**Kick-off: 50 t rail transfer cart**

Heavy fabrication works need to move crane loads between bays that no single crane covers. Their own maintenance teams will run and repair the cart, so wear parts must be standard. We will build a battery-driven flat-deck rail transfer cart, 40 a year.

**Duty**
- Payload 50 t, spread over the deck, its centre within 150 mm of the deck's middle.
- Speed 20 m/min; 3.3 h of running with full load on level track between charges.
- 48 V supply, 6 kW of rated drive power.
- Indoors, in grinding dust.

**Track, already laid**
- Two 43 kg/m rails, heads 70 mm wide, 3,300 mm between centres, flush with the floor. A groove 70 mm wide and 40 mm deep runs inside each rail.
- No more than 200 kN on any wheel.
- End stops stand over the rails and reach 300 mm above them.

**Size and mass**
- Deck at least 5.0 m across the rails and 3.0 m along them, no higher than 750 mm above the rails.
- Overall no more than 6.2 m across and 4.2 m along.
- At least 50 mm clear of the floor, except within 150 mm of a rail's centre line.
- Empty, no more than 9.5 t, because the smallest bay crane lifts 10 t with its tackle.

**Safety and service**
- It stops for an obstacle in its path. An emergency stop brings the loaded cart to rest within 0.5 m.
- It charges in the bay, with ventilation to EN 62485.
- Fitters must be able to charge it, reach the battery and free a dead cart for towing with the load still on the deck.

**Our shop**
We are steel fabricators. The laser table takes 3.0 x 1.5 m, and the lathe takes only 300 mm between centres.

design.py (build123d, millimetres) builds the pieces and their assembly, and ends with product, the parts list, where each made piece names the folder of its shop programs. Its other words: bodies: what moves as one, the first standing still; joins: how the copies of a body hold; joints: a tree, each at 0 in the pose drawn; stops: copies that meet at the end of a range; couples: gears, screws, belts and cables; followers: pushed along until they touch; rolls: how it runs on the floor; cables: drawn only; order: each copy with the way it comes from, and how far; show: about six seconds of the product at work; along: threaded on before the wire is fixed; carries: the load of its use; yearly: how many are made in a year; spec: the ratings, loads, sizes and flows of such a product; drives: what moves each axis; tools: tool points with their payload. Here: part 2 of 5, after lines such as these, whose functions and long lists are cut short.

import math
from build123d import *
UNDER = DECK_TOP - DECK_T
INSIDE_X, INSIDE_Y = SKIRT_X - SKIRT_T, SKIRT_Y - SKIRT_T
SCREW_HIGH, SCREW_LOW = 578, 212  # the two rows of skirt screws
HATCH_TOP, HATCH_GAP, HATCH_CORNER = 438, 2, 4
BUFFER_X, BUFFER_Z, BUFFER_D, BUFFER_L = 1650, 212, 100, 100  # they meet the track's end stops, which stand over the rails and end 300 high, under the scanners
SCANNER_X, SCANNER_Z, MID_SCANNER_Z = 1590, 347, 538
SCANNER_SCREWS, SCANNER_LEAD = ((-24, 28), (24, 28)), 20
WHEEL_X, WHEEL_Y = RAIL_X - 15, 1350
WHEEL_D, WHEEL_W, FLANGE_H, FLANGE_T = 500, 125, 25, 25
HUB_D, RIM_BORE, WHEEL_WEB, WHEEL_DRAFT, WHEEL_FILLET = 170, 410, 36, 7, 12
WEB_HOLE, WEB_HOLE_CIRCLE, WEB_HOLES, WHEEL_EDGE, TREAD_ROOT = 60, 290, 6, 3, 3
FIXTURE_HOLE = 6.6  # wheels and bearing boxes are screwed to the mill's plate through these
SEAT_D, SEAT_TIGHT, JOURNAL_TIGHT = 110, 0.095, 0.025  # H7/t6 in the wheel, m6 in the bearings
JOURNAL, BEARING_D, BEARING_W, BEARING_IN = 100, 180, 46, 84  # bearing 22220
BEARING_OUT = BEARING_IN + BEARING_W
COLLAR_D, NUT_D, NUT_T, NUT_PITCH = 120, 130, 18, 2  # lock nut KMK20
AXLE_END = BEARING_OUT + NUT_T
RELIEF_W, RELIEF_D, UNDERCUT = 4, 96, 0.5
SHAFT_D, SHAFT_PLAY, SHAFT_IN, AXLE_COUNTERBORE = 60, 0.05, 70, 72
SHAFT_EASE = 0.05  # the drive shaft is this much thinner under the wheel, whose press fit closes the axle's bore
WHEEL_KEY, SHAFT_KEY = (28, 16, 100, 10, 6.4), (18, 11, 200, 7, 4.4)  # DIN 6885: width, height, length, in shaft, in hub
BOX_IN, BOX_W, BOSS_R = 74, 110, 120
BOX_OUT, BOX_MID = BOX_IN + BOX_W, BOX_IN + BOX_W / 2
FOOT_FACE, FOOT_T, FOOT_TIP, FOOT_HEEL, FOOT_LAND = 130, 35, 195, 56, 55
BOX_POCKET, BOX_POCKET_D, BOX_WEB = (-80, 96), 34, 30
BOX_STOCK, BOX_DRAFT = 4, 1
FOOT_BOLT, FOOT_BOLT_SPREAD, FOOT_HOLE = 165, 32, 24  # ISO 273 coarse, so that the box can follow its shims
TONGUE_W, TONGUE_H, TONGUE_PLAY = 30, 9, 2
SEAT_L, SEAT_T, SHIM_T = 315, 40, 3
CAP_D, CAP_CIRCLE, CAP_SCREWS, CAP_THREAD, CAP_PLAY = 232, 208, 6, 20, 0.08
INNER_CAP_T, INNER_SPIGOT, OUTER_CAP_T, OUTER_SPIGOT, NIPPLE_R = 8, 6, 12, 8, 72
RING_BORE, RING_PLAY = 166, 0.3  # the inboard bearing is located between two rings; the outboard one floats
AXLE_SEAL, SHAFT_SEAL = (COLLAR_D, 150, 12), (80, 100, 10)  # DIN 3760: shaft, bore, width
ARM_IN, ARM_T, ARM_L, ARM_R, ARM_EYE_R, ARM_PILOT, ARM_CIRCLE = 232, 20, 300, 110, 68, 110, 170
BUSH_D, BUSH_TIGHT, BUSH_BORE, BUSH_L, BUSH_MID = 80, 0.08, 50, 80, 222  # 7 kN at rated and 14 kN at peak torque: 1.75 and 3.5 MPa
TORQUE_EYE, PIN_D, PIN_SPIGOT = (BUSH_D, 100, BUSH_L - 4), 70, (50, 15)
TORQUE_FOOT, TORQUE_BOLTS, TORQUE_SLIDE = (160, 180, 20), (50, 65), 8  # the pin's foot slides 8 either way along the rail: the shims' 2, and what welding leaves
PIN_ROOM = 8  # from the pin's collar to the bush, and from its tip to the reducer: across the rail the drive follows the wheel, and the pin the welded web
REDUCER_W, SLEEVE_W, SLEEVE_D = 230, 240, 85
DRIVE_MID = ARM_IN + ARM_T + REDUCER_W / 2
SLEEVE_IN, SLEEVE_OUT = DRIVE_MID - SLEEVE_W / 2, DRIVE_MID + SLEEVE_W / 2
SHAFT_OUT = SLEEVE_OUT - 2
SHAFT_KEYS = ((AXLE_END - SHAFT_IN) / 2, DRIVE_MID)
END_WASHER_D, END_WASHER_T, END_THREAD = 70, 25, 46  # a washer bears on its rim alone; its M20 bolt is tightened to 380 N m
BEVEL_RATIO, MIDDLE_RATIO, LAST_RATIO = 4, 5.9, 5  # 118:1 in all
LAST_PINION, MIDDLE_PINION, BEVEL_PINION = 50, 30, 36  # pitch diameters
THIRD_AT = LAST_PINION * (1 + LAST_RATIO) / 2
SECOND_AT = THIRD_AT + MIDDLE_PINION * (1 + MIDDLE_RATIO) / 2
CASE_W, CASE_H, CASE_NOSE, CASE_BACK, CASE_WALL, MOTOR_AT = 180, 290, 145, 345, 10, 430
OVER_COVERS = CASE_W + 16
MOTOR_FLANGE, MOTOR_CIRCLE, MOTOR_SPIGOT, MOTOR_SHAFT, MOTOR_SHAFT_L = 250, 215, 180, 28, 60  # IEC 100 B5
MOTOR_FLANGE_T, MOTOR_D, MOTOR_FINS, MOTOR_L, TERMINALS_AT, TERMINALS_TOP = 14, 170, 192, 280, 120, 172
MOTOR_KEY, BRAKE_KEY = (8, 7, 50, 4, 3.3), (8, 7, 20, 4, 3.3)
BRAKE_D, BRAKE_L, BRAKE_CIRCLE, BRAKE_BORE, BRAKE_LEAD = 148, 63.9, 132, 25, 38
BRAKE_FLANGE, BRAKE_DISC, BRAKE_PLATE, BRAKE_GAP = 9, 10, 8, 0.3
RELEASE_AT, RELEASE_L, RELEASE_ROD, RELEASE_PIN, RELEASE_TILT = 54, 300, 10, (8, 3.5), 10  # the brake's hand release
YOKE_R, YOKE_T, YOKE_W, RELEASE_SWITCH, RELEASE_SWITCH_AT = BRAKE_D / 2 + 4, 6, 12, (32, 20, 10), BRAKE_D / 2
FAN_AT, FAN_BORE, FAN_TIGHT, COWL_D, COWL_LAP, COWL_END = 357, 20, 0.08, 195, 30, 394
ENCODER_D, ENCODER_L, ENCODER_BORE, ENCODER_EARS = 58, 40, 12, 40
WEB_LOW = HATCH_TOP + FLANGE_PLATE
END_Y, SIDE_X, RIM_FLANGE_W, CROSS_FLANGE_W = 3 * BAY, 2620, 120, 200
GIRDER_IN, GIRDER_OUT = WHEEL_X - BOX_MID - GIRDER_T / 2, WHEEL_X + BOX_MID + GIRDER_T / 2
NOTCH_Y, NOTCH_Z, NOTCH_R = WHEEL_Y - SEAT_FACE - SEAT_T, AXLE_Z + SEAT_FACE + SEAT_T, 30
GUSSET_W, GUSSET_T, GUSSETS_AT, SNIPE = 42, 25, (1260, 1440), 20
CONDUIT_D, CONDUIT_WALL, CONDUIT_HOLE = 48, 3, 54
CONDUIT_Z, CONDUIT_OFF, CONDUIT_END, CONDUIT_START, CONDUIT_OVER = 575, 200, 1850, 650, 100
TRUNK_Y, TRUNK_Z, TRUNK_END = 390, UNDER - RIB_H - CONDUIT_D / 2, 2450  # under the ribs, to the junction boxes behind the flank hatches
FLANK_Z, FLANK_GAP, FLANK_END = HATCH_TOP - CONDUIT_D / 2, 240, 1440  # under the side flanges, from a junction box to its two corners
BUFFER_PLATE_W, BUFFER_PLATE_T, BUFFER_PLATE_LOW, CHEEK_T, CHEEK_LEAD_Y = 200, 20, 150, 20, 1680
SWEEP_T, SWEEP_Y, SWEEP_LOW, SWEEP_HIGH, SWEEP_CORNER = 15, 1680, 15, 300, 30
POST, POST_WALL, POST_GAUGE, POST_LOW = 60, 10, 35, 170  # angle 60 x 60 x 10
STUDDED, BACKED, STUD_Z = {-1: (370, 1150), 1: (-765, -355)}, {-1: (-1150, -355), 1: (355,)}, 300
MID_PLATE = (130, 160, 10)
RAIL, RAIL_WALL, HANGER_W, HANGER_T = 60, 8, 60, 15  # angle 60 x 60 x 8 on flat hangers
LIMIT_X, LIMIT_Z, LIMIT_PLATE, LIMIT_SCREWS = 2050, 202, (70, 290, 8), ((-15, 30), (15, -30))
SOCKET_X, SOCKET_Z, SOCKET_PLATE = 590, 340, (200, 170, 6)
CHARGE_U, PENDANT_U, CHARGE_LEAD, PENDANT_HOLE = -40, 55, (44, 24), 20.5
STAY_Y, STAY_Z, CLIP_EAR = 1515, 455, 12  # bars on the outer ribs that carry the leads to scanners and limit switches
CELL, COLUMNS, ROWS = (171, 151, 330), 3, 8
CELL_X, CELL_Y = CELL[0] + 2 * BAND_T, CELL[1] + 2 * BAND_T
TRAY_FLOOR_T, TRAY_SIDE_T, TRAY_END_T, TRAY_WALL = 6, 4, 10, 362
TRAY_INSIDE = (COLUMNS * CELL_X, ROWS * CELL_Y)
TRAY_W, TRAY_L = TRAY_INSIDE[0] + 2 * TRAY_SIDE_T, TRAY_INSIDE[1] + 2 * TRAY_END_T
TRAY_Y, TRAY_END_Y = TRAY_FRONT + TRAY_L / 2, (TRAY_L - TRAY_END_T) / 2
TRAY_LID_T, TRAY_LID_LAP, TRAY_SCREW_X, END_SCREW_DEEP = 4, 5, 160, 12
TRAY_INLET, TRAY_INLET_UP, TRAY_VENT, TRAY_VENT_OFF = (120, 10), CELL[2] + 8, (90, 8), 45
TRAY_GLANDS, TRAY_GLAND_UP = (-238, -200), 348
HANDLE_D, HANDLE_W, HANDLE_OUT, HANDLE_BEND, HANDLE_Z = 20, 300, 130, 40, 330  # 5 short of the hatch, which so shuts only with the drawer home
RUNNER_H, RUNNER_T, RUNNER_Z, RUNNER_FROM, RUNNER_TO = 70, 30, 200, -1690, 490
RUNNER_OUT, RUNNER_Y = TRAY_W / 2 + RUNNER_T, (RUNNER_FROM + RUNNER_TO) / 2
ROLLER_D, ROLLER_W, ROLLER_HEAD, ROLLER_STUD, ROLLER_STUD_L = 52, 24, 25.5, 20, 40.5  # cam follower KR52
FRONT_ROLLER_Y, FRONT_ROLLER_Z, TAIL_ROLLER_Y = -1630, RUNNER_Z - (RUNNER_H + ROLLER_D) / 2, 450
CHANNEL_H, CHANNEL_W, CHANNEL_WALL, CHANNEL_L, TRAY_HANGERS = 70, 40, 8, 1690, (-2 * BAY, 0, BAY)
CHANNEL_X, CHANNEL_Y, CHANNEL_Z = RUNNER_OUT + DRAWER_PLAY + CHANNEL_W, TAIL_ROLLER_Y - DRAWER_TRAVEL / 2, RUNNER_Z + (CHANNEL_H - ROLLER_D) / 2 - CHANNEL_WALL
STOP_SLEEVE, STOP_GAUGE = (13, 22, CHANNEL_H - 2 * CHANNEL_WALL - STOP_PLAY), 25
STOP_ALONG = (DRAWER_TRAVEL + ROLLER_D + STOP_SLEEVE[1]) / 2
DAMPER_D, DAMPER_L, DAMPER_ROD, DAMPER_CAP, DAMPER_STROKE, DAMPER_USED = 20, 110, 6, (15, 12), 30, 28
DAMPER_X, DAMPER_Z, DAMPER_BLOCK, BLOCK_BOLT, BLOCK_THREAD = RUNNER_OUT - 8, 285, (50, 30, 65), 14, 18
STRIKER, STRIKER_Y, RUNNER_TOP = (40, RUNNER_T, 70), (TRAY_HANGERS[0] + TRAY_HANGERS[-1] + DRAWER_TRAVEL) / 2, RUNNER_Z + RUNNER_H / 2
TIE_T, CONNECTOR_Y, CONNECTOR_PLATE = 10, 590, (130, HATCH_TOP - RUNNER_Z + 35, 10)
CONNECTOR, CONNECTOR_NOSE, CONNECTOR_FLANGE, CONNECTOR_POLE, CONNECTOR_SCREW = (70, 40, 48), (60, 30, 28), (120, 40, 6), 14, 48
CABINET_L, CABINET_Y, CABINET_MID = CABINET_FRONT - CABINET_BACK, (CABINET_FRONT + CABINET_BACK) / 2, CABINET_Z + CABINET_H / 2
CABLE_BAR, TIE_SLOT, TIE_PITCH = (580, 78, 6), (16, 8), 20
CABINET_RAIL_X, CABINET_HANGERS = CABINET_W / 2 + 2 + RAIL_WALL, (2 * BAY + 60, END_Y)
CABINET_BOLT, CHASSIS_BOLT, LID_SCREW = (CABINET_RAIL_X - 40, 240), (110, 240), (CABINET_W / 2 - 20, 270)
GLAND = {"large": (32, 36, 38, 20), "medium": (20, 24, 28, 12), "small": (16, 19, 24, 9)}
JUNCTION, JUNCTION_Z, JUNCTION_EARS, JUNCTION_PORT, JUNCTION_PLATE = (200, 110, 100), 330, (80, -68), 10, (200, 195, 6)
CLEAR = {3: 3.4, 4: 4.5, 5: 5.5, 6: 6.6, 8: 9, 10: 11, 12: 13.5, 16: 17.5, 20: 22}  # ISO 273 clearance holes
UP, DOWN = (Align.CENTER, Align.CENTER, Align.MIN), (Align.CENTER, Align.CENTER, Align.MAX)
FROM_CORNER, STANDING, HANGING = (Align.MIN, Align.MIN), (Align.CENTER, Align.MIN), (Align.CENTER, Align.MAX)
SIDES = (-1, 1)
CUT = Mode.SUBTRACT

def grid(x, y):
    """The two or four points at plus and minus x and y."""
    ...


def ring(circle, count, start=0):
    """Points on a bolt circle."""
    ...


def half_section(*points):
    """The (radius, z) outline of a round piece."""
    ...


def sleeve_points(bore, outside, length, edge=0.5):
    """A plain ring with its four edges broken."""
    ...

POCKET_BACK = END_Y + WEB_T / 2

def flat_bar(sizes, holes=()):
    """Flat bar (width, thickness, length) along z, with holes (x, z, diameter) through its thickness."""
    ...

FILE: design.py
def make_bearing_seat():
    """Takes one foot of a bearing box: the face is z = 0, and the tongue on it holds the gauge."""
    with BuildPart() as seat:
        with Locations((-FOOT_TIP, 0)):
            Box(SEAT_L, BOX_W, SEAT_T, align=(Align.MIN, Align.CENTER, Align.MAX))
            Box(SEAT_L, TONGUE_W, TONGUE_H, align=(Align.MIN, Align.CENTER, Align.MIN))
        chamfer(seat.edges().group_by(Axis.Z)[-1].filter_by(Axis.X), 1)
        with Locations((-FOOT_BOLT, 0)), GridLocations(0, 2 * FOOT_BOLT_SPREAD, 1, 2):
            Cylinder(10, SEAT_T, align=DOWN, mode=CUT)  # M20
    return seat.part


def make_shim_pack():
    """Lies beside the tongue, between a seat and a foot. Packs of 1 to 5 mm, in leaves down to 0.1, set each wheel's skew, camber and height
    after welding: the upright foot's set the skew, to 0.4 mrad. The nominal pack is one leaf"""
    with BuildPart() as pack:
        with BuildSketch():
            with Locations((-FOOT_TIP, (TONGUE_W + TONGUE_PLAY) / 2)):
                Rectangle(FOOT_TIP + FOOT_HEEL, (BOX_W - TONGUE_W - TONGUE_PLAY) / 2, align=FROM_CORNER)
            with Locations((-FOOT_BOLT, FOOT_BOLT_SPREAD)):
                Circle(CLEAR[20] / 2, mode=CUT)
        extrude(amount=SHIM_T / 2, both=True)
    return pack.part


def make_seat_gusset():
    height = UNDER - NOTCH_Z
    with BuildPart() as gusset:
        with BuildSketch():
            Polygon((0, SNIPE / 2), (SNIPE / 2, 0), (GUSSET_W, 0), (1.7 * GUSSET_W, height), (SNIPE, height), (0, height - SNIPE), align=None)
        extrude(amount=GUSSET_T / 2, both=True)
    return gusset.part


BUFFER_PLATE_TAPS = [(BUFFER_X - WHEEL_X, BUFFER_Z, 16), (SCANNER_X - WHEEL_X, SCREW_HIGH, 10),
                     *[(SCANNER_X - WHEEL_X + u, SCANNER_Z + up, 5) for u, up in SCANNER_SCREWS]]


def make_buffer_plate():
    with BuildPart() as plate:
        with BuildSketch():
            with Locations((0, UNDER)):
                Rectangle(BUFFER_PLATE_W, UNDER - BUFFER_PLATE_LOW, align=HANGING)
            with Locations((SCANNER_X - WHEEL_X, SCANNER_Z)):
                Circle(SCANNER_LEAD / 2, mode=CUT)
            for u, height, thread in BUFFER_PLATE_TAPS:
                with Locations((u, height)):
                    Circle(thread / 2, mode=CUT)
        extrude(amount=BUFFER_PLATE_T / 2, both=True)
    return plate.part


def make_buffer_cheek():
    """Wraps the rim flange and leads a buffer's blow into the girder; x runs along the rail, y is the height."""
    face, back, edge = INSIDE_Y - BUFFER_PLATE_T, END_Y - RIM_FLANGE_W / 2 + 10, END_Y + RIM_FLANGE_W / 2 + 1
    with BuildPart() as cheek:
        with BuildSketch():
            Polygon((face, BUFFER_PLATE_LOW), (face, UNDER), (POCKET_BACK + SNIPE, UNDER), (POCKET_BACK, UNDER - SNIPE), (POCKET_BACK, WEB_LOW + SNIPE),
                    (POCKET_BACK + SNIPE, WEB_LOW + 0.5), (edge, WEB_LOW + 0.5), (edge, HATCH_TOP), (back, HATCH_TOP), (back, HATCH_TOP - SNIPE), (face - 50, BUFFER_PLATE_LOW), align=None)
            with Locations((CHEEK_LEAD_Y, SCANNER_Z)):
                Circle(SCANNER_LEAD / 2, mode=CUT)
        extrude(amount=CHEEK_T / 2, both=True)
    return cheek.part


def make_rail_sweep():
    """Stands between the buffer's cheeks, and pushes what lies on the rail away from the wheel; y is the height."""
    with BuildPart() as sweep_plate:
        with BuildSketch() as face:
            with Locations((0, SWEEP_LOW)):
                Rectangle(BUFFER_PLATE_W - 2 * CHEEK_T, SWEEP_HIGH - SWEEP_LOW, align=STANDING)
            chamfer(face.vertices().group_by(Axis.Y)[0], SWEEP_CORNER)
        extrude(amount=SWEEP_T / 2, both=True)
    return sweep_plate.part


def angle_bar(leg, wall, start, end, holes):
    """Equal angle along z with its heel on the axis. Holes are (leg, distance from the heel, z, diameter); leg 0 lies along x."""
    with BuildPart() as bar:
        with BuildSketch(Plane.XY.offset(start)):
            Rectangle(leg, wall, align=FROM_CORNER)
            Rectangle(wall, leg, align=FROM_CORNER)
        extrude(amount=end - start)
        for which, gauge, z, d in holes:
            with Locations(Location((0, gauge, z), (0, 90, 0)) if which else Location((gauge, 0, z), (-90, 0, 0))):
                Cylinder(d / 2, wall, align=UP, mode=CUT)
    return bar.part


SKIRT_TAB = (POST, POST_WALL, HATCH_TOP - UNDER, 0, [(0, POST_GAUGE, SCREW_HIGH - UNDER, 10)])
SKIRT_POST = (POST, POST_WALL, POST_LOW - UNDER, 0, [(0, POST_GAUGE, SCREW_LOW - UNDER, 10)])
BACKING_POST = (POST, POST_WALL, POST_LOW - UNDER, 0, [(0, POST_GAUGE, STUD_Z - UNDER, CLEAR[10])])
CORNER_POST = (POST, POST_WALL, POST_LOW - UNDER, 0, [(leg, POST_GAUGE, SCREW_LOW - UNDER, 10) for leg in (0, 1)])
CABINET_RAIL = (RAIL, RAIL_WALL, -CABINET_L / 2, CABINET_L / 2, [(0, CABINET_RAIL_X - CABINET_BOLT[0], s * CABINET_BOLT[1], CLEAR[6]) for s in SIDES])


def make_skirt_tab():
    return angle_bar(*SKIRT_TAB)


def make_skirt_post():
    return angle_bar(*SKIRT_POST)


def make_backing_post():
    return angle_bar(*BACKING_POST)


def make_corner_post():
    return angle_bar(*CORNER_POST)


def make_tray_rail():
    """Channel along z, open toward +y, that holds a tail roller of the battery drawer up and down. The holes take its two stops."""
    with BuildPart() as rail:
        with BuildSketch():
            Rectangle(CHANNEL_H, CHANNEL_W, align=STANDING)
            with Locations((0, CHANNEL_WALL)):
                Rectangle(CHANNEL_H - 2 * CHANNEL_WALL, CHANNEL_W, align=STANDING, mode=CUT)
        extrude(amount=CHANNEL_L / 2, both=True)
        with Locations(*[Location((0, STOP_GAUGE, s * STOP_ALONG), (0, 90, 0)) for s in SIDES]):
            Cylinder(CLEAR[12] / 2, CHANNEL_H, mode=CUT)
    return rail.part


def make_cabinet_rail():
    return angle_bar(*CABINET_RAIL)


SHORT_CONDUIT, LONG_CONDUIT = CONDUIT_END - CONDUIT_START, CONDUIT_END + CONDUIT_OVER
TRUNK_CONDUIT, FRONT_CONDUIT, REAR_CONDUIT = TRUNK_END - CONDUIT_START, FLANK_END + TRUNK_Y - FLANK_GAP, FLANK_END - TRUNK_Y - FLANK_GAP


def conduit(length):
    with BuildPart() as tube:
        with BuildSketch():
            Circle(CONDUIT_D / 2)
            Circle(CONDUIT_D / 2 - CONDUIT_WALL, mode=CUT)
        extrude(amount=length)
    return tube.part


def make_short_conduit():
    return conduit(SHORT_CONDUIT)


def make_long_conduit():
    return conduit(LONG_CONDUIT)


def make_trunk_conduit():
    return conduit(TRUNK_CONDUIT)


def make_front_conduit():
    return conduit(FRONT_CONDUIT)


def make_rear_conduit():
    return conduit(REAR_CONDUIT)


def make_conduit_grommet():
    """Bought; keeps the cables off the tube's cut edge, which is z = 0. Its barb is larger than the bore."""
    outside, bore = CONDUIT_D / 2, CONDUIT_D / 2 - CONDUIT_WALL
    with BuildPart() as grommet:
        revolve(half_section((bore - 1.5, -12), (bore - 0.8, -12), (bore + 0.4, -8), (bore, -8), (bore, 0), (outside, 0), (outside, 3), (bore - 0.5, 3), (bore - 1.5, 2)), Axis.Z)
    return grommet.part


def make_lead_grommet():
    """Bought; holds a lead in the middle of a hole in a thick plate, whose face is z = 0."""
    r = SCANNER_LEAD / 2
    with BuildPart() as grommet:
        revolve(half_section((4, -9), (r - 1, -9), (r + 0.4, -5), (r, -5), (r, 0), (r + 3, 0), (r + 3, 2), (5, 2), (4, 1)), Axis.Z)
    return grommet.part


def make_cable_clip():
    """Bought; screwed down on z = 0, with its loop round a lead that runs along x."""
    with BuildPart() as clip:
        with BuildSketch(Plane.YZ):
            with Locations((-CLIP_EAR, 5)):
                Circle(5)
            with Locations((-CLIP_EAR, 0)):
                Rectangle(CLIP_EAR + 6, 2, align=FROM_CORNER)
            with Locations((-CLIP_EAR, 5)):
                Circle(3.6, mode=CUT)
        extrude(amount=6, both=True)
        Cylinder(CLEAR[5] / 2, 2, align=UP, mode=CUT)
    return clip.part


def hanging_plate(sizes):
    """A bracket that is welded on by its top edge."""
    with BuildSketch() as face:
        Rectangle(sizes[0], sizes[1], align=HANGING)
        fillet(face.vertices().group_by(Axis.Y)[0], 10)
    return face.sketch


MID_PLATE_TAPS = [(u, MID_SCANNER_Z + up - UNDER, 5) for u, up in SCANNER_SCREWS]
LIMIT_PLATE_TAPS = [(u, LIMIT_Z + up - HATCH_TOP, 5) for u, up in LIMIT_SCREWS]
CONNECTOR_PLATE_TAPS = [(s * CONNECTOR_SCREW, RUNNER_Z - HATCH_TOP, 6) for s in SIDES]
JUNCTION_SCREWS = [(s * JUNCTION_EARS[0], JUNCTION_EARS[1]) for s in SIDES]
JUNCTION_PLATE_TAPS = [(u, JUNCTION_Z + up - HATCH_TOP, 6) for u, up in JUNCTION_SCREWS]
SOCKET_PLATE_TAPS = [(CHARGE_U + u, SOCKET_Z - HATCH_TOP, 6) for u in (-42, 42)]


def make_scanner_plate():
    with BuildPart() as plate:
        with BuildSketch():
            add(hanging_plate(MID_PLATE))
            with Locations((0, MID_SCANNER_Z - UNDER)):
                Circle(SCANNER_LEAD / 2, mode=CUT)
            with Locations(*[tap[:2] for tap in MID_PLATE_TAPS]):
                Circle(2.5, mode=CUT)
        extrude(amount=-MID_PLATE[2])
    return plate.part


def make_limit_bracket():
    with BuildPart() as plate:
        with BuildSketch():
            add(hanging_plate(LIMIT_PLATE))
            with Locations(*[tap[:2] for tap in LIMIT_PLATE_TAPS]):
                Circle(2.5, mode=CUT)
        extrude(amount=-LIMIT_PLATE[2])
    return plate.part


def make_connector_plate():
    with BuildPart() as plate:
        with BuildSketch():
            add(hanging_plate(CONNECTOR_PLATE))
            with Locations(*[tap[:2] for tap in CONNECTOR_PLATE_TAPS]):
                Circle(3, mode=CUT)
        extrude(amount=-CONNECTOR_PLATE[2])
    return plate.part


def make_cable_bar():
    """The cables of the control box come under this from their glands, and are tied to it where they rise."""
    with BuildPart() as plate:
        with BuildSketch():
            add(hanging_plate(CABLE_BAR))
            with Locations((0, -2 * CABLE_BAR[1] / 3)), GridLocations(TIE_PITCH, 0, CABLE_BAR[0] // TIE_PITCH - 1, 1):
                SlotOverall(*TIE_SLOT, rotation=90, mode=CUT)
        extrude(amount=CABLE_BAR[2])
    return plate.part


def make_junction_plate():
    with BuildPart() as plate:
        with BuildSketch():
            add(hanging_plate(JUNCTION_PLATE))
            with Locations(*[tap[:2] for tap in JUNCTION_PLATE_TAPS]):
                Circle(3, mode=CUT)
        extrude(amount=-JUNCTION_PLATE[2])
    return plate.part


def make_socket_plate():
    with BuildPart() as plate:
        with BuildSketch():
            add(hanging_plate(SOCKET_PLATE))
            with Locations((CHARGE_U, SOCKET_Z - HATCH_TOP)):
                RectangleRounded(*CHARGE_LEAD, 6, mode=CUT)
            with Locations((PENDANT_U, SOCKET_Z - HATCH_TOP)):
                Circle(PENDANT_HOLE / 2, mode=CUT)
            with Locations(*[tap[:2] for tap in SOCKET_PLATE_TAPS]):
                Circle(3, mode=CUT)
        extrude(amount=-SOCKET_PLATE[2])
    return plate.part


# ================================================================ Wheel units; z runs along the axle from the middle of the wheel


def wheel_section():
    """Hub, web and rim, with the flange at -z."""
    face, web, hub, rim, bore = WHEEL_W / 2, WHEEL_WEB / 2, HUB_D / 2, RIM_BORE / 2, SEAT_D / 2
    tread, flange, step = WHEEL_D / 2, WHEEL_D / 2 + FLANGE_H, FLANGE_T - face
    dish = [(hub, face), (hub + WHEEL_DRAFT, web), (rim - WHEEL_DRAFT, web), (rim, face)]
    with BuildSketch(Plane.XZ) as section:
        Polygon((bore, -face), *[(r, -z) for r, z in dish], (flange, -face), (flange, step), (tread, step), (tread, face), *dish[::-1], (bore, face), align=None)
        fillet([v for v in section.vertices() if abs(abs(v.Y) - web) < 0.01], WHEEL_FILLET)
        fillet(section.vertices().sort_by_distance((tread, step, 0))[0], TREAD_ROOT)
        chamfer([section.vertices().sort_by_distance((r, z, 0))[0] for r, z in ((tread, face), (flange, step), (flange, -face))], WHEEL_EDGE)
        chamfer(section.vertices().group_by(Axis.X)[0], 1)
    return section.sketch


def make_idler_wheel():
    with BuildPart() as wheel:
        revolve(wheel_section(), Axis.Z)
        with PolarLocations(WEB_HOLE_CIRCLE / 2, WEB_HOLES, 30):
            Cylinder(WEB_HOLE / 2, WHEEL_W, mode=CUT)
        with PolarLocations(WEB_HOLE_CIRCLE / 2, WEB_HOLES):
            Cylinder(FIXTURE_HOLE / 2, WHEEL_W, mode=CUT)
    return wheel.part


def hub_keyway(key, bore):
    """A keyway toward +x, as a sketch."""
    with BuildSketch() as way:
        Rectangle(bore / 2 + key[4], key[0] + 0.05, align=(Align.MIN, Align.CENTER))
    return way.sketch


def shaft_keyway(key, shaft, middle):
    """The round-ended pocket for a key, on the +x side of a shaft along z."""
    with BuildSketch(Plane(origin=(shaft / 2 - key[3], 0, middle), x_dir=(0, 0, 1), z_dir=(1, 0, 0))) as way:
        SlotOverall(key[2], key[0])
    return way.sketch


def make_driven_wheel():
    blank = make_idler_wheel()
    with BuildPart() as wheel:
        add(blank)
        extrude(hub_keyway(WHEEL_KEY, SEAT_D), amount=WHEEL_W, both=True, mode=CUT)
    return wheel.part


SEAT_END = WHEEL_W / 2 - 1.5
# Grooves in an axle: (from z, root diameter); two thread reliefs and three grinding undercuts
AXLE_GROOVES = [(BEARING_OUT - RELIEF_W / 2, RELIEF_D), (SEAT_END, JOURNAL - 2 * UNDERCUT), (-WHEEL_W / 2, SEAT_D - 2 * UNDERCUT),
                (-BEARING_IN - RELIEF_W, JOURNAL - 2 * UNDERCUT), (-BEARING_OUT - RELIEF_W / 2, RELIEF_D)]


def make_idler_axle():
    """The wheel goes on from +z against the collar; both ends are threaded M100 x 2."""
    t, j, seat, collar = JOURNAL / 2, (JOURNAL + JOURNAL_TIGHT) / 2, (SEAT_D + SEAT_TIGHT) / 2, COLLAR_D / 2
    with BuildPart() as axle:
        revolve(half_section((0, -AXLE_END), (t - 2, -AXLE_END), (t, 2 - AXLE_END), (t, -BEARING_OUT), (j, -BEARING_OUT), (j, -BEARING_IN), (collar - 1, -BEARING_IN), (collar, 1 - BEARING_IN),
                             (collar, -WHEEL_W / 2), (seat, -WHEEL_W / 2), (seat, SEAT_END - 1), (seat - 1, SEAT_END), (j, SEAT_END), (j, BEARING_OUT), (t, BEARING_OUT),
                             (t, AXLE_END - 2), (t - 2, AXLE_END), (0, AXLE_END)), Axis.Z)
        for z, root in AXLE_GROOVES:
            revolve(half_section((root / 2, z), (collar, z), (collar, z + RELIEF_W), (root / 2, z + RELIEF_W)), Axis.Z, mode=CUT)
    return axle.part


def make_driven_axle():
    """Hollow, with a separate drive shaft, because the lathe takes only 300 between centres"""
    blank, r, wide = make_idler_axle(), SHAFT_D / 2, AXLE_COUNTERBORE / 2
    with BuildPart() as axle:
        add(blank)
        revolve(half_section((0, -AXLE_END), (wide + 1, -AXLE_END), (wide, 1 - AXLE_END), (wide, -SHAFT_IN), (r, -SHAFT_IN), (r, AXLE_END - 1), (r + 1, AXLE_END), (0, AXLE_END)), Axis.Z, mode=CUT)
        extrude(hub_keyway(SHAFT_KEY, SHAFT_D), amount=AXLE_END, both=True, mode=CUT)
        extrude(shaft_keyway(WHEEL_KEY, SEAT_D, 0), amount=WHEEL_KEY[1], mode=CUT)
    return axle.part


END_DRILL = END_THREAD + 8
SHAFT_R, EASED_R, SHAFT_EDGE, SHAFT_LEAD = (SHAFT_D - SHAFT_PLAY) / 2, (SHAFT_D - SHAFT_PLAY - SHAFT_EASE) / 2, 0.4, 2
SHAFT_OUTLINE = [(EASED_R - SHAFT_EDGE, -SHAFT_IN), (EASED_R, SHAFT_EDGE - SHAFT_IN), (EASED_R, BEARING_IN - SHAFT_LEAD), (SHAFT_R, BEARING_IN),
                 (SHAFT_R, SHAFT_OUT - SHAFT_EDGE), (SHAFT_R - SHAFT_EDGE, SHAFT_OUT)]


def make_drive_shaft():
    with BuildPart() as shaft:
        revolve(half_section((0, -SHAFT_IN), *SHAFT_OUTLINE, (0, SHAFT_OUT)), Axis.Z)
        for middle in SHAFT_KEYS:
            extrude(shaft_keyway(SHAFT_KEY, SHAFT_D, middle), amount=SHAFT_KEY[1], mode=CUT)
        for end, way in ((-SHAFT_IN, 1), (SHAFT_OUT, -1)):  # M20 in each end
            revolve(half_section(*[(r, end + way * z) for r, z in ((0, 0), (10, 0), (10, END_THREAD), (8.75, END_THREAD), (8.75, END_DRILL), (0, END_DRILL))]), Axis.Z, mode=CUT)
    return shaft.part


WHEEL_SPACER = (JOURNAL + 0.1, COLLAR_D, BEARING_IN - WHEEL_W / 2)
BEARING_SPACER = (RING_BORE, BEARING_D - 0.2, BOX_OUT - OUTER_SPIGOT - BEARING_OUT - RING_PLAY)
LOCATING_RING_T = BEARING_IN - BOX_IN - INNER_SPIGOT
SHAFT_SPACER = (SHAFT_D + 0.1, SHAFT_SEAL[0], SLEEVE_IN - AXLE_END)
END_WASHER = (CLEAR[20], END_WASHER_D, END_WASHER_T)


def sleeve(sizes):
    with BuildPart() as piece:
        revolve(half_section(*sleeve_points(*sizes, 1)), Axis.Z)
    return piece.part


def make_wheel_spacer():
    return sleeve(WHEEL_SPACER)


def make_bearing_spacer():
    return sleeve(BEARING_SPACER)


def make_locating_ring():
    with BuildPart() as piece:
        with BuildSketch():
            Circle(BEARING_D / 2 - RING_PLAY)
            Circle(RING_BORE / 2, mode=CUT)
        extrude(amount=LOCATING_RING_T)
    return piece.part


def make_shaft_spacer():
    return sleeve(SHAFT_SPACER)


def make_end_washer():
    return sleeve(END_WASHER)


def box_outline():
    """A corner bearing box as cast, at its parting: one foot toward +x and one toward +y, with stock on their faces and bolt lands."""
    face, land = FOOT_FACE + BOX_STOCK, FOOT_FACE - FOOT_T - BOX_STOCK
    with BuildSketch() as outline:
        Polygon((-FOOT_TIP, face), (-FOOT_TIP, land), (-BOSS_R, land), (-BOSS_R, -BOSS_R), (land, -BOSS_R), (land, -FOOT_TIP), (face, -FOOT_TIP), (face, FOOT_HEEL), (FOOT_HEEL, face), align=None)
        for corners, radius in (([(-BOSS_R, -BOSS_R)], BOSS_R), ([(-BOSS_R, land), (land, -BOSS_R)], 12)):
            fillet([outline.vertices().sort_by_distance((*at, 0))[0] for at in corners], radius)
    return outline.sketch


BOX_POCKETS = [BOX_POCKET, BOX_POCKET[::-1]]


def box_casting(stock):
    with BuildPart() as casting:
        extrude(box_outline(), amount=BOX_W / 2 + stock, taper=BOX_DRAFT)
        with BuildSketch(Plane.XY.offset(BOX_W / 2 + BOX_STOCK)):  # pockets core out the two heavy corners
            with Locations(*BOX_POCKETS):
                Circle(BOX_POCKET_D / 2)
        extrude(amount=(BOX_WEB - BOX_W) / 2 - BOX_STOCK, taper=3 * BOX_DRAFT, mode=CUT)
        fillet(casting.edges().filter_by_position(Axis.Z, BOX_WEB / 2 - 1, BOX_WEB / 2 + 1).filter_by(GeomType.CIRCLE), 4)
        mirror(about=Plane.XY)
    return casting.part


LAND_CORNER = 12  # radius that the cutter leaves at the end of a bolt land


def make_bearing_box():
    casting, land = box_casting(0), FOOT_FACE - FOOT_T
    with BuildPart() as box:
        add(casting)
        for foot in (Plane.XY, Plane(origin=(0, 0, 0), x_dir=(0, 1, 0), z_dir=(0, 0, -1))):
            with BuildSketch(foot):  # the bolt land
                with Locations((FOOT_LAND + LAND_CORNER - FOOT_TIP, land)):
                    RectangleRounded(2 * FOOT_LAND, FOOT_T, LAND_CORNER, align=(Align.MAX, Align.MAX))
            extrude(amount=BOX_W, both=True, mode=CUT)
            with Locations(foot), Locations((0, FOOT_FACE)):
                Box(2 * FOOT_TIP + 10, 2 * BOX_STOCK, 2 * BOX_W, align=(Align.CENTER, Align.MIN, Align.CENTER), mode=CUT)
                Box(2 * FOOT_TIP + 10, 2 * TONGUE_H + 2, TONGUE_W + TONGUE_PLAY, mode=CUT)
                with Locations(*[Location((-FOOT_BOLT, 0, s * FOOT_BOLT_SPREAD), (90, 0, 0)) for s in SIDES]):
                    Cylinder(FOOT_HOLE / 2, FOOT_T, align=UP, mode=CUT)
        r, w = BEARING_D / 2, BOX_W / 2
        revolve(half_section((0, -w), (r + 1, -w), (r, 1 - w), (r, w - 1), (r + 1, w), (0, w)), Axis.Z, mode=CUT)
        with Locations(*BOX_POCKETS):
            Cylinder(FIXTURE_HOLE / 2, BOX_W, mode=CUT)
        for s in SIDES:  # M10 for the caps
            with Locations((0, 0, s * w)), PolarLocations(CAP_CIRCLE / 2, CAP_SCREWS, 45):
                Cylinder(5, 2 * CAP_THREAD, mode=CUT)
                Cylinder(4.25, 2 * CAP_THREAD + 10, mode=CUT)
    return box.part


def cap_points(flange, spigot, seal=None):
    """A cap seats on z = 0, its spigot points to -z. A seal goes in from the spigot's side."""
    r, fit = CAP_D / 2, (BEARING_D - CAP_PLAY) / 2
    outside = [(fit - 1, -spigot), (fit, 1 - spigot), (fit, 0), (r, 0), (r, flange - 1), (r - 1, flange)]
    if not seal:
        return [(0, -spigot), *outside, (0, flange)]
    way, seat, floor = seal[0] / 2 + 2, seal[1] / 2, seal[2] - spigot
    return [(way, floor), (seat, floor), (seat, 1 - spigot), (seat + 1, -spigot), *outside, (way, flange)]


INNER_CAP = (INNER_CAP_T, INNER_SPIGOT, AXLE_SEAL)
OUTER_CAP = (OUTER_CAP_T, OUTER_SPIGOT)
DRIVE_CAP = (OUTER_CAP_T, OUTER_SPIGOT, SHAFT_SEAL)
CAP_HOLES, NIPPLE_AT = ring(CAP_CIRCLE, CAP_SCREWS, 45), ring(2 * NIPPLE_R, 1, 225)[0]


def cap(sizes, greased):
    with BuildPart() as piece:
        revolve(half_section(*cap_points(*sizes)), Axis.Z)
        with Locations(*CAP_HOLES):
            Cylinder(CLEAR[10] / 2, sizes[0], align=UP, mode=CUT)
        if greased:
            with Locations(NIPPLE_AT):
                Cylinder(5, 4 * sizes[0], mode=CUT)  # M10 x 1
    return piece.part


def make_inner_cap():
    return cap(INNER_CAP, False)


def make_outer_cap():
    return cap(OUTER_CAP, True)


def make_drive_cap():
    return cap(DRIVE_CAP, True)


ARM_HOLES = ring(ARM_CIRCLE, 6, 30)

def make_torque_arm():
    slant = math.degrees(math.acos((ARM_R - ARM_EYE_R) / ARM_L))
    with BuildPart() as arm:
        with BuildSketch():
            with BuildLine():
                big, small = CenterArc((0, 0), ARM_R, slant, 360 - 2 * slant), CenterArc((ARM_L, 0), ARM_EYE_R, -slant, 2 * slant)
                Line(big @ 1, small @ 0)
                Line(small @ 1, big @ 0)
            make_face()
            Circle(ARM_PILOT / 2 + 0.5, mode=CUT)
            with Locations((ARM_L, 0)):
                Circle(TORQUE_EYE[1] / 2 + 0.1, mode=CUT)
            with Locations(*ARM_HOLES):
                Circle(CLEAR[16] / 2, mode=CUT)
        extrude(amount=ARM_T / 2, both=True)
    return arm.part


def make_torque_eye():
    return sleeve(TORQUE_EYE)


PIN_FROM = GIRDER_OUT + TORQUE_FOOT[2] - PIN_SPIGOT[1] - WHEEL_X
PIN_STEP = BUSH_MID - BUSH_L / 2 - PIN_ROOM - PIN_FROM
PIN_L, PIN_R, SPIGOT_R = DRIVE_MID - OVER_COVERS / 2 - PIN_ROOM - PIN_FROM, BUSH_BORE / 2 - 0.05, PIN_SPIGOT[0] / 2 - 0.2
PIN_POINTS = [(0, 0), (SPIGOT_R, 0), (SPIGOT_R, PIN_SPIGOT[1]), (PIN_D / 2, PIN_SPIGOT[1]), (PIN_D / 2, PIN_STEP - 2), (PIN_D / 2 - 2, PIN_STEP), (PIN_R, PIN_STEP),
              (PIN_R, PIN_L - 2), (PIN_R - 2, PIN_L), (0, PIN_L)]


def make_torque_pin():
    """Its spigot sits in the foot; it is welded there, and round its collar."""
    with BuildPart() as pin:
        revolve(half_section(*PIN_POINTS), Axis.Z)
    return pin.part


def make_torque_foot():
    """Its slots lie along the rail, so that the pin follows the aligned axle; the motor's reaction goes across them."""
    with BuildPart() as foot:
        with BuildSketch():
            RectangleRounded(*TORQUE_FOOT[:2], 15)
            Circle(PIN_SPIGOT[0] / 2, mode=CUT)
            with Locations(*grid(*TORQUE_BOLTS)):
                SlotCenterToCenter(2 * TORQUE_SLIDE, CLEAR[16], mode=CUT)
        extrude(amount=TORQUE_FOOT[2])
    return foot.part


# ---- Bought parts of the wheel units
RACE_R, ROLLER_TILT = 81, 9


def make_bearing_outer_ring():
    with BuildPart() as outer:
        Cylinder(BEARING_D / 2, BEARING_W)
        chamfer(outer.edges().filter_by(GeomType.CIRCLE), 1.5)
        Sphere(RACE_R, mode=CUT)
    return outer.part


def make_bearing_inner_ring():
    """With its two rows of rollers."""
    r, w, tilt = JOURNAL / 2, BEARING_W / 2, math.radians(ROLLER_TILT)
    with BuildPart() as inner:
        revolve(half_section((r + 1.5, -w), (r + 10, -w), (r + 13, 0), (r + 10, w), (r + 1.5, w), (r, w - 1.5), (r, 1.5 - w)), Axis.Z)
        for row in SIDES:
            with PolarLocations(0, 18, 5 + 5 * row), Locations(Location((70.4 * math.cos(tilt), 0, row * 70.4 * math.sin(tilt)), (0, -row * ROLLER_TILT, 0))):
                Cylinder(10, 17)
    return inner.part


def make_axle_nut():
    with BuildPart() as nut:
        revolve(half_section((JOURNAL / 2, 0), (COLLAR_D / 2, 0), (NUT_D / 2, 3), (NUT_D / 2, NUT_T), (JOURNAL / 2, NUT_T)), Axis.Z)
        with PolarLocations(NUT_D / 2, 4):
            Box(10, 12, NUT_T, align=UP, mode=CUT)
    return nut.part


def lip_seal(shaft, bore, width):
    """The air side is on z = 0."""
    r, h = shaft / 2, (bore - shaft) / 2
    case = [(0.93, 0), (1, 0.1), (1, 0.9), (0.93, 1), (0.76, 1), (0.72, 0.95), (0.72, 0.28)]
    lip = [(0.3, 0.28), (0.25, 0.42), (0.41, 0.6), (0.41, 0.75), (0.3, 0.95), (0.23, 0.95), (0, 0.72), (0.2, 0.28), (0.22, 0)]
    with BuildPart() as seal:
        revolve(half_section(*[(r + a * h, b * width) for a, b in case], *[(r + a * width, b * width) for a, b in lip]), Axis.Z)
    return seal.part


def make_grease_nipple():
    """Its head looks toward +x."""
    with BuildPart() as nipple:
        with BuildSketch():
            RegularPolygon(5.5, 6, major_radius=False, rotation=30)
        extrude(amount=14)
        revolve(half_section((0, -5.5), (4.4, -5.5), (5, -4.9), (5, 0), (0, 0)), Axis.Z)
        with BuildSketch(Plane.XZ):
            with Locations((0, 9)):
                Polygon((5, 0), (5, 3), (7, 2.45), (8.3, 2.45), (9.3, 3.25), (10.4, 3.25), (13, 1.6), (13, 0), align=None)
        revolve(axis=Axis((0, 0, 9), (1, 0, 0)))
        Cylinder(1, 18, mode=CUT)
    return nipple.part


def parallel_key(key):
    with BuildPart() as piece:
        with BuildSketch():
            SlotOverall(key[2], key[0])
        extrude(amount=key[1])
    return piece.part


def make_torque_bush():
    with BuildPart() as bush:
        a, b, w = BUSH_BORE / 2, (BUSH_D + BUSH_TIGHT) / 2, BUSH_L / 2
        edge = [(a, w), (a + 3, w), (a + 5, w - 5), (b - 5, w - 5), (b - 3, w - 2), (b, w - 2)]
        revolve(half_section(*edge, *[(r, -z) for r, z in edge[::-1]]), Axis.Z)
    return bush.part


# ================================================================ Drives, bought. The reducer's output runs along z and its motor lies toward +x
INPUT_D, COUNTER_D, RUN, INPUT_BEARING = 45, 30, 0.1, (85, 38, 55)
BEVEL_R = BEVEL_PINION * BEVEL_RATIO / 2
MOTOR_HOLES = ring(MOTOR_CIRCLE, 4, 45)
MOTOR_FACE = Plane(origin=(MOTOR_AT, 0, 0), x_dir=(0, 0, 1), z_dir=(1, 0, 0))


def make_reducer_case():
    length, middle = CASE_NOSE + CASE_BACK, (CASE_BACK - CASE_NOSE) / 2
    with BuildPart() as case:
        with BuildSketch():
            with Locations((middle, 0)):
                RectangleRounded(length, CASE_H, 55)
        extrude(amount=CASE_W / 2, both=True)
        fillet(case.edges().filter_by(Plane.XY), 8)
        Cylinder(ARM_R - 4, REDUCER_W)
        Cylinder(ARM_PILOT / 2, SLEEVE_W - 2)
        with Locations((SECOND_AT, 0)):
            Cylinder(42, OVER_COVERS)  # bearing cover
        with Locations((THIRD_AT, 0)):
            Cylinder(38, OVER_COVERS)
        with Locations(*[(x, s * (CASE_H / 2 + 2)) for x in (-60, 30, 120, 210) for s in SIDES]):
            Box(12, 12, CASE_W - 20)  # ribs
        with Locations(MOTOR_FACE):
            Cylinder(MOTOR_FLANGE / 2, 20, align=DOWN)
            Cylinder(75, MOTOR_AT - CASE_BACK + 2, align=DOWN)
        with BuildSketch():  # oil room
            with Locations((middle, 0)):
                RectangleRounded(length - 2 * CASE_WALL, CASE_H - 2 * CASE_WALL, 45)
        extrude(amount=CASE_W / 2 - CASE_WALL, both=True, mode=CUT)
        Cylinder(SLEEVE_D / 2 + RUN, SLEEVE_W, mode=CUT)
        with Locations((SECOND_AT, 0), (THIRD_AT, 0)):
            Cylinder(COUNTER_D / 2 + RUN, CASE_W + 4, mode=CUT)
        with Locations(MOTOR_FACE):
            Cylinder(MOTOR_SPIGOT / 2 + 0.02, 5, align=DOWN, mode=CUT)
            Cylinder(INPUT_D / 2 + RUN, MOTOR_AT - CASE_BACK + 2 * CASE_WALL, align=DOWN, mode=CUT)
            with Locations((0, 0, -INPUT_BEARING[2])):
                Cylinder(INPUT_BEARING[0] / 2 + RUN, INPUT_BEARING[1] + RUN, mode=CUT)
            with Locations(*MOTOR_HOLES):
                Cylinder(6, 20, align=DOWN, mode=CUT)
        with Locations(*[(x, y, s * REDUCER_W / 2) for x, y in ARM_HOLES for s in SIDES]):
            Cylinder(8, 52, mode=CUT)
    return case.part


def make_reducer_output():
    """Hollow shaft with the last wheel. Gears are drawn to their pitch circles, less the backlash."""
    with BuildPart() as output:
        Cylinder(SLEEVE_D / 2, SLEEVE_W)
        with Locations((0, 0, -45)):
            Cylinder(LAST_PINION * LAST_RATIO / 2 - 0.3, 60)
        Cylinder(SHAFT_D / 2, SLEEVE_W, mode=CUT)
        chamfer([e for e in output.edges().filter_by(GeomType.CIRCLE) if e.radius < SLEEVE_D / 2 - 1], 1)
        extrude(hub_keyway(SHAFT_KEY, SHAFT_D), amount=SLEEVE_W, both=True, mode=CUT)
    return output.part


def make_reducer_third_shaft():
    with BuildPart() as shaft:
        Cylinder(COUNTER_D / 2, CASE_W + 3.8)
        with Locations((0, 0, -45)):
            Cylinder(LAST_PINION / 2 - 0.3, 64)
        with Locations((0, 0, 52)):
            Cylinder(MIDDLE_PINION * MIDDLE_RATIO / 2 - 0.6, 36)
    return shaft.part


def make_reducer_second_shaft():
    """The middle pinion is cut on this shaft, which carries the bevel wheel."""
    near = 2 * BEVEL_R / 3
    with BuildPart() as shaft:
        Cylinder(COUNTER_D / 2, CASE_W + 3.8)
        revolve(half_section((0, -near / BEVEL_RATIO - 0.5), (near, -near / BEVEL_RATIO - 0.5), (BEVEL_R, -BEVEL_PINION / 2 - 0.5), (BEVEL_R, -BEVEL_PINION), (0, -BEVEL_PINION)), Axis.Z)
    return shaft.part


def make_reducer_input():
    """Bevel pinion with the sleeve for the motor's shaft; z = 0 is the motor's flange."""
    apex, near = SECOND_AT - MOTOR_AT, 2 * BEVEL_R / 3
    with BuildPart() as pinion:
        revolve(half_section((0, apex + near), (near / BEVEL_RATIO, apex + near), (BEVEL_PINION / 2, apex + BEVEL_R), (BEVEL_PINION / 2, apex + BEVEL_R + 4),
                             (INPUT_D / 2, apex + BEVEL_R + 4), (INPUT_D / 2, -6), (0, -6)), Axis.Z)
        with Locations((0, 0, -INPUT_BEARING[2])):
            Cylinder(INPUT_BEARING[0] / 2, INPUT_BEARING[1])  # its pair of bearings
        Cylinder(MOTOR_SHAFT / 2 + 0.02, MOTOR_SHAFT_L + 2, align=DOWN, mode=CUT)
        extrude(hub_keyway(MOTOR_KEY, MOTOR_SHAFT), amount=-MOTOR_SHAFT_L - 2, mode=CUT)
    return pinion.part


BRAKE_HOLES, COWL_SCREWS = ring(BRAKE_CIRCLE, 3, 30), (30, 150, 270)
COWL_SCREW_AT, COWL_BOSS = MOTOR_L - COWL_LAP / 2, COWL_D / 2 - 1.76


def round_the_cowl(radius):
    """Places of the cowl's screws, their z pointing outward."""
    return [Rot(0, 0, turn) * Location((radius, 0, COWL_SCREW_AT), (0, 90, 0)) for turn in COWL_SCREWS]


def make_motor_stator():
    """Finned frame with flange, end shields and terminal box; z runs back from the flange, y is up."""
    with BuildPart() as stator:
        Cylinder(MOTOR_FLANGE / 2, MOTOR_FLANGE_T, align=UP)
        Cylinder(MOTOR_SPIGOT / 2, 4, align=DOWN)
        Cylinder(MOTOR_D / 2, MOTOR_L, align=UP)
        with Locations((0, 0, 50)), PolarLocations(MOTOR_FINS / 2, 24):
            Box(14, 4, MOTOR_L - 50 - COWL_LAP, align=(Align.MAX, Align.CENTER, Align.MIN))
        with Locations(*round_the_cowl(COWL_BOSS)):
            Cylinder(7, 14, align=DOWN)
        with BuildSketch(Plane.ZX.offset(MOTOR_D / 2 - 15)):
            with Locations((TERMINALS_AT, 0)):
                RectangleRounded(110, 100, 10)
        extrude(amount=TERMINALS_TOP - 24 - MOTOR_D / 2 + 15)
        with Locations(Location((0, TERMINALS_TOP, TERMINALS_AT), (90, 0, 0))):
            Cylinder(18, 26, align=UP)  # gland
        revolve(half_section((0, -4), (15 + RUN, -4), (15 + RUN, 30), (72, 30), (72, 70), (48, 70), (48, 210), (72, 210), (72, 250), (15 + RUN, 250), (15 + RUN, MOTOR_L), (0, MOTOR_L)), Axis.Z, mode=CUT)
        with Locations(*MOTOR_HOLES):
            Cylinder(CLEAR[12] / 2, MOTOR_FLANGE_T, align=UP, mode=CUT)
        with Locations((0, 0, MOTOR_L)), Locations(*BRAKE_HOLES):
            Cylinder(3, 18, align=DOWN, mode=CUT)
        with Locations(*round_the_cowl(COWL_D / 2)):
            Cylinder(2.5, 12, align=DOWN, mode=CUT)
    return stator.part


MOTOR_KEY_AT, BRAKE_KEY_AT = -MOTOR_SHAFT_L / 2 - 2, MOTOR_L + BRAKE_FLANGE + 13


def make_motor_rotor():
    tail = COWL_END + ENCODER_L - 5
    with BuildPart() as rotor:
        revolve(half_section((0, -MOTOR_SHAFT_L), (MOTOR_SHAFT / 2 - 1, -MOTOR_SHAFT_L), (MOTOR_SHAFT / 2, 1 - MOTOR_SHAFT_L), (MOTOR_SHAFT / 2, 0), (15, 0), (15, 30.1), (20, 30.1), (20, 70),
                             (47, 70), (47, 210), (20, 210), (20, 249.9), (15, 249.9), (15, MOTOR_L), (BRAKE_BORE / 2, MOTOR_L), (BRAKE_BORE / 2, FAN_AT), (FAN_BORE / 2, FAN_AT),
                             (FAN_BORE / 2, FAN_AT + 28), (ENCODER_BORE / 2, FAN_AT + 28), (ENCODER_BORE / 2, tail), (0, tail)), Axis.Z)
        extrude(shaft_keyway(MOTOR_KEY, MOTOR_SHAFT, MOTOR_KEY_AT), amount=MOTOR_KEY[1], mode=CUT)
        extrude(shaft_keyway(BRAKE_KEY, BRAKE_BORE, BRAKE_KEY_AT), amount=BRAKE_KEY[1], mode=CUT)
    return rotor.part


def round_the_brake(radius):
    """Places of the hand release's two pivots, their z pointing outward."""
    return [Location((0, s * radius, 0), (-s * 90, 0, 0)) for s in SIDES]


def make_brake_coil():
    """With the steel flange that the disc rubs on."""
    low = BRAKE_FLANGE + BRAKE_DISC + BRAKE_PLATE + BRAKE_GAP
    with BuildPart() as body:
        with Locations((0, 0, low)):
            Cylinder(BRAKE_D / 2, BRAKE_L - low, align=UP)
        chamfer(body.edges().group_by(Axis.Z)[-1], 1.5)
        with Locations(*BRAKE_HOLES):
            Cylinder(5.5, low + 1, align=UP)  # spacer sleeves
        Cylinder(BRAKE_D / 2, BRAKE_FLANGE, align=UP)
        Cylinder(21.5, BRAKE_L, align=UP, mode=CUT)
        with Locations(*BRAKE_HOLES):
            Cylinder(3.2, BRAKE_L, align=UP, mode=CUT)
        with Locations((0, 0, RELEASE_AT)), Locations(*round_the_brake(BRAKE_D / 2)):
            Cylinder(RELEASE_PIN[0] / 2 + 0.05, RELEASE_PIN[1] + RUN, align=DOWN, mode=CUT)
    return body.part


def make_brake_plate():
    with BuildPart() as plate:
        with BuildSketch(Plane.XY.offset(BRAKE_FLANGE + BRAKE_DISC)):
            Circle(BRAKE_D / 2 - 0.5)
            Circle(21.5, mode=CUT)
            with Locations(*BRAKE_HOLES):
                Circle(5.7, mode=CUT)
        extrude(amount=BRAKE_PLATE)
    return plate.part


def make_brake_disc():
    with BuildPart() as disc:
        with BuildSketch(Plane.XY.offset(BRAKE_FLANGE)):
            Circle(BRAKE_CIRCLE / 2 - 6.5)
        extrude(amount=BRAKE_DISC)
        with Locations((0, 0, BRAKE_FLANGE)):
            Cylinder(21, 25, align=UP)  # toothed hub
        Cylinder(BRAKE_BORE / 2, BRAKE_L, align=UP, mode=CUT)
        extrude(hub_keyway(BRAKE_KEY, BRAKE_BORE), amount=BRAKE_L, mode=CUT)
    return disc.part


def make_brake_lever():
    """The hand release rocks about y, with its rod toward +x. Its lock, and the two bolts by which it draws the plate back, are inside the unit"""
    with BuildPart() as lever:
        with BuildSketch():
            Circle(YOKE_R + YOKE_T)
            Circle(YOKE_R, mode=CUT)
            with Locations((-RELEASE_PIN[0], 0)):
                Rectangle(BRAKE_D, 2 * BRAKE_D, align=(Align.MAX, Align.CENTER), mode=CUT)
        extrude(amount=YOKE_W / 2, both=True)
        with Locations(*round_the_brake(YOKE_R + 1)):
            Cylinder(RELEASE_PIN[0] / 2, RELEASE_PIN[1] + 5, align=DOWN)
        with Locations(Location((RELEASE_L, 0, 0), (0, 90, 0))):
            Cylinder(RELEASE_ROD / 2, RELEASE_L - YOKE_R - 1, align=DOWN)
            Sphere(16)
    return lever.part


def make_brake_switch():
    """On the coil's back, which is z = 0. The release's yoke holds its plunger in, and its two contacts shut, only while the lever is home."""
    with BuildPart() as switch:
        with Locations((RELEASE_SWITCH_AT, 0)):
            Box(*RELEASE_SWITCH, align=UP)
        with Locations((YOKE_R + YOKE_T / 2, 0)):
            Cylinder(2, BRAKE_L - RELEASE_AT - YOKE_W / 2, align=DOWN)
    return switch.part


def make_motor_fan():
    with BuildPart() as fan:
        Cylinder(18, 26, align=UP)
        Cylinder(60, 3, align=UP)
        with PolarLocations(16, 9):
            Box(70, 2.5, 26, align=(Align.MIN, Align.CENTER, Align.MIN))
        Cylinder((FAN_BORE - FAN_TIGHT) / 2, 26, align=UP, mode=CUT)  # its tolerance ring
    return fan.part


def make_motor_cowl():
    r, start = COWL_D / 2, MOTOR_L - COWL_LAP
    with BuildPart() as cowl:
        revolve(half_section((r - 1.5, start), (r, start), (r, COWL_END - 6), (r - 6, COWL_END), (9, COWL_END), (9, COWL_END - 3), (r - 5, COWL_END - 3), (r - 1.5, COWL_END - 6.5)), Axis.Z)
        with BuildSketch(Plane.XY.offset(COWL_END)):  # air inlet
            with PolarLocations(69, 24):
                SlotOverall(36, 8)
            with Locations(*grid(ENCODER_EARS, 0)):
                Circle(2)
        extrude(amount=-3, mode=CUT)
        with Locations(*round_the_cowl(r)):
            Cylinder(CLEAR[5] / 2, 8, mode=CUT)
        with Locations(Location((0, r, MOTOR_L + BRAKE_LEAD), (90, 0, 0))):
            Cylinder(6, 8, mode=CUT)  # the brake's lead
        with BuildSketch(Plane.YZ):  # slots for the hand release, which may look either way
            with Locations((0, start)):
                SlotCenterToCenter(2 * (COWL_LAP + RELEASE_AT), RELEASE_ROD + 1, rotation=90)
        extrude(amount=r, both=True, mode=CUT)
    return cowl.part


def make_encoder_body():
    with BuildPart() as body:
        with BuildSketch():
            SlotCenterToCenter(2 * ENCODER_EARS, 14)
            with Locations(*grid(ENCODER_EARS, 0)):
                Circle(CLEAR[4] / 2, mode=CUT)
        extrude(amount=3)
        Cylinder(ENCODER_D / 2, ENCODER_L, align=UP)
        chamfer(body.edges().group_by(Axis.Z)[-1], 2)
        with Locations(Location((0, ENCODER_D / 2 + 12, ENCODER_L / 2), (90, 0, 0))):
            Cylinder(7, 16, align=UP)  # M12 plug
        Cylinder(10 + RUN, ENCODER_L - 3, align=UP, mode=CUT)
    return body.part


def make_encoder_hub():
    with BuildPart() as hub:
        revolve(half_section((ENCODER_BORE / 2, 1), (10, 1), (10, ENCODER_L - 3.1), (ENCODER_BORE / 2, ENCODER_L - 3.1)), Axis.Z)
    return hub.part


# ================================================================ Battery


CELL_XS, CELL_YS = [(k - (COLUMNS - 1) / 2) * CELL_X for k in range(COLUMNS)], [(k - (ROWS - 1) / 2) * CELL_Y for k in range(ROWS)]
CELLS_AT, TRAY_SCREWS = [(x, y) for y in CELL_YS for x in CELL_XS], grid(TRAY_SCREW_X, TRAY_END_Y)


def make_tray_floor():
    with BuildPart() as floor:
        Box(TRAY_W, TRAY_L, TRAY_FLOOR_T, align=UP)
    return floor.part


def make_tray_side():
    with BuildPart() as side:
        with BuildSketch():
            Rectangle(TRAY_L, TRAY_WALL, align=STANDING)
            with Locations(*[(y, TRAY_INLET_UP) for y in CELL_YS]):
                SlotOverall(*TRAY_INLET, mode=CUT)
        extrude(amount=TRAY_SIDE_T / 2, both=True)
    return side.part


def make_tray_end():
    with BuildPart() as end:
        Box(TRAY_INSIDE[0], TRAY_WALL, TRAY_END_T, align=(Align.CENTER, Align.MIN, Align.CENTER))
        with Locations(*[Location((s * TRAY_SCREW_X, TRAY_WALL, 0), (90, 0, 0)) for s in SIDES]):  # M5 for the lid
            Cylinder(2.5, END_SCREW_DEEP, align=UP, mode=CUT)
            Cylinder(2.1, END_SCREW_DEEP + 4, align=UP, mode=CUT)
    return end.part


def make_tray_back():
    blank = make_tray_end()
    with BuildPart() as back:
        add(blank)
        with Locations(*[(x, TRAY_GLAND_UP) for x in TRAY_GLANDS]):  # M20 x 1.5
            Cylinder(GLAND["medium"][0] / 2, TRAY_END_T, mode=CUT)
    return back.part


def make_tray_lid():
    """Insulates the poles from the frame and from tools, and vents on both sides of each cell's valve, clear of its poles. The slots for its screws let it grow with heat."""
    with BuildPart() as lid:
        with BuildSketch():
            RectangleRounded(TRAY_W, TRAY_L + 2 * TRAY_LID_LAP, 4)
            with Locations(*CELLS_AT), Locations(*grid(0, TRAY_VENT_OFF)):
                SlotOverall(*TRAY_VENT, mode=CUT)
            with Locations(*TRAY_SCREWS):
                SlotCenterToCenter(3, CLEAR[5], rotation=90, mode=CUT)
        extrude(amount=TRAY_LID_T)
    return lid.part


def make_tray_handle():
    """Its two ends are welded on at y = 0. It takes both hands, or a hook."""
    with BuildPart() as handle:
        with BuildLine() as path:
            FilletPolyline((-HANDLE_W / 2, 0), (-HANDLE_W / 2, -HANDLE_OUT), (HANDLE_W / 2, -HANDLE_OUT), (HANDLE_W / 2, 0), radius=HANDLE_BEND)
        with BuildSketch(Plane.XZ):
            with Locations((-HANDLE_W / 2, 0)):
                Circle(HANDLE_D / 2)
        sweep(path=path.line)
    return handle.part


TRAY_RUNNER, TRAY_TIE = (RUNNER_H, RUNNER_T, RUNNER_TO - RUNNER_FROM), (RUNNER_H, TIE_T, TRAY_W)
RUNNER_HOLE = (0, TAIL_ROLLER_Y - RUNNER_Y, ROLLER_STUD)
TRAY_TIE_TAPS = [(0, s * CONNECTOR_SCREW, 6) for s in SIDES]


def make_tray_runner():
    return flat_bar(TRAY_RUNNER, [RUNNER_HOLE])


def make_tray_tie():
    return flat_bar(TRAY_TIE, TRAY_TIE_TAPS)


def make_roller_stud():
    """Its shoulder seats on z = 0. The needles are drawn as one with it."""
    r = ROLLER_STUD / 2
    with BuildPart() as stud:
        revolve(half_section((0, -ROLLER_STUD_L), (r - 1, -ROLLER_STUD_L), (r, 1 - ROLLER_STUD_L), (r, 0), (18, 0), (18, 2), (15, 2), (15, ROLLER_HEAD - 2), (18, ROLLER_HEAD - 2),
                             (18, ROLLER_HEAD), (0, ROLLER_HEAD)), Axis.Z)
        with BuildSketch(Plane.XY.offset(ROLLER_HEAD)):
            RegularPolygon(4, 6, major_radius=False)
        extrude(amount=-6, mode=CUT)
    return stud.part


def make_roller_ring():
    r, w, step = ROLLER_D / 2, ROLLER_W / 2, ROLLER_HEAD / 2 - 2.05
    edge = [(15.03, step), (18.1, step), (18.1, w), (r - 1, w), (r, w - 1)]
    with BuildPart() as outer:
        revolve(half_section(*[(a, ROLLER_HEAD / 2 + z) for a, z in edge], *[(a, ROLLER_HEAD / 2 - z) for a, z in edge[::-1]]), Axis.Z)
    return outer.part


def make_stop_sleeve():
    with BuildPart() as tube:
        revolve(half_section(*sleeve_points(*STOP_SLEEVE)), Axis.Z)
    return tube.part


def make_tray_striker():
    return flat_bar(STRIKER)


BLOCK_X, BLOCK_DRILL = CHANNEL_X - DAMPER_BLOCK[2] / 2, BLOCK_THREAD + 6


def make_damper_block():
    """Its end at +z is bolted to a tray hanger, once the drawer's striker has gone by."""
    blank = flat_bar(DAMPER_BLOCK, [(0, DAMPER_X - BLOCK_X, DAMPER_D)])  # M20 x 1.5
    with BuildPart() as block:
        add(blank)
        with Locations((0, 0, DAMPER_BLOCK[2] / 2)), Locations(*grid(BLOCK_BOLT, 0)):  # M10
            Cylinder(5, BLOCK_THREAD, align=DOWN, mode=CUT)
            Cylinder(4.25, BLOCK_DRILL, align=DOWN, mode=CUT)
    return block.part


DAMPER_SEAL, DAMPER_PISTON = 5, (14, 6)
DAMPER_TIP = DAMPER_STROKE + 1 + DAMPER_CAP[1]


def make_damper_body():
    """Its nose is z = 0. Its oil ways and return spring are inside the unit"""
    with BuildPart() as body:
        Cylinder(DAMPER_D / 2, DAMPER_L, align=DOWN)
        chamfer(body.edges().filter_by(GeomType.CIRCLE), 1)
        Cylinder(DAMPER_ROD / 2 + 0.03, DAMPER_SEAL, align=DOWN, mode=CUT)
        with Locations((0, 0, -DAMPER_SEAL)):
            Cylinder(DAMPER_PISTON[0] / 2 + 0.03, DAMPER_STROKE + DAMPER_PISTON[1], align=DOWN, mode=CUT)
    return body.part


def make_damper_rod():
    """Right out."""
    with BuildPart() as rod:
        with Locations((0, 0, DAMPER_TIP)):
            Cylinder(DAMPER_CAP[0] / 2, DAMPER_CAP[1], align=DOWN)
        fillet(rod.edges().group_by(Axis.Z)[-1], 2)
        with Locations((0, 0, -DAMPER_SEAL)):
            Cylinder(DAMPER_ROD / 2, DAMPER_TIP, align=UP)
            Cylinder(DAMPER_PISTON[0] / 2, DAMPER_PISTON[1], align=DOWN)
    return rod.part
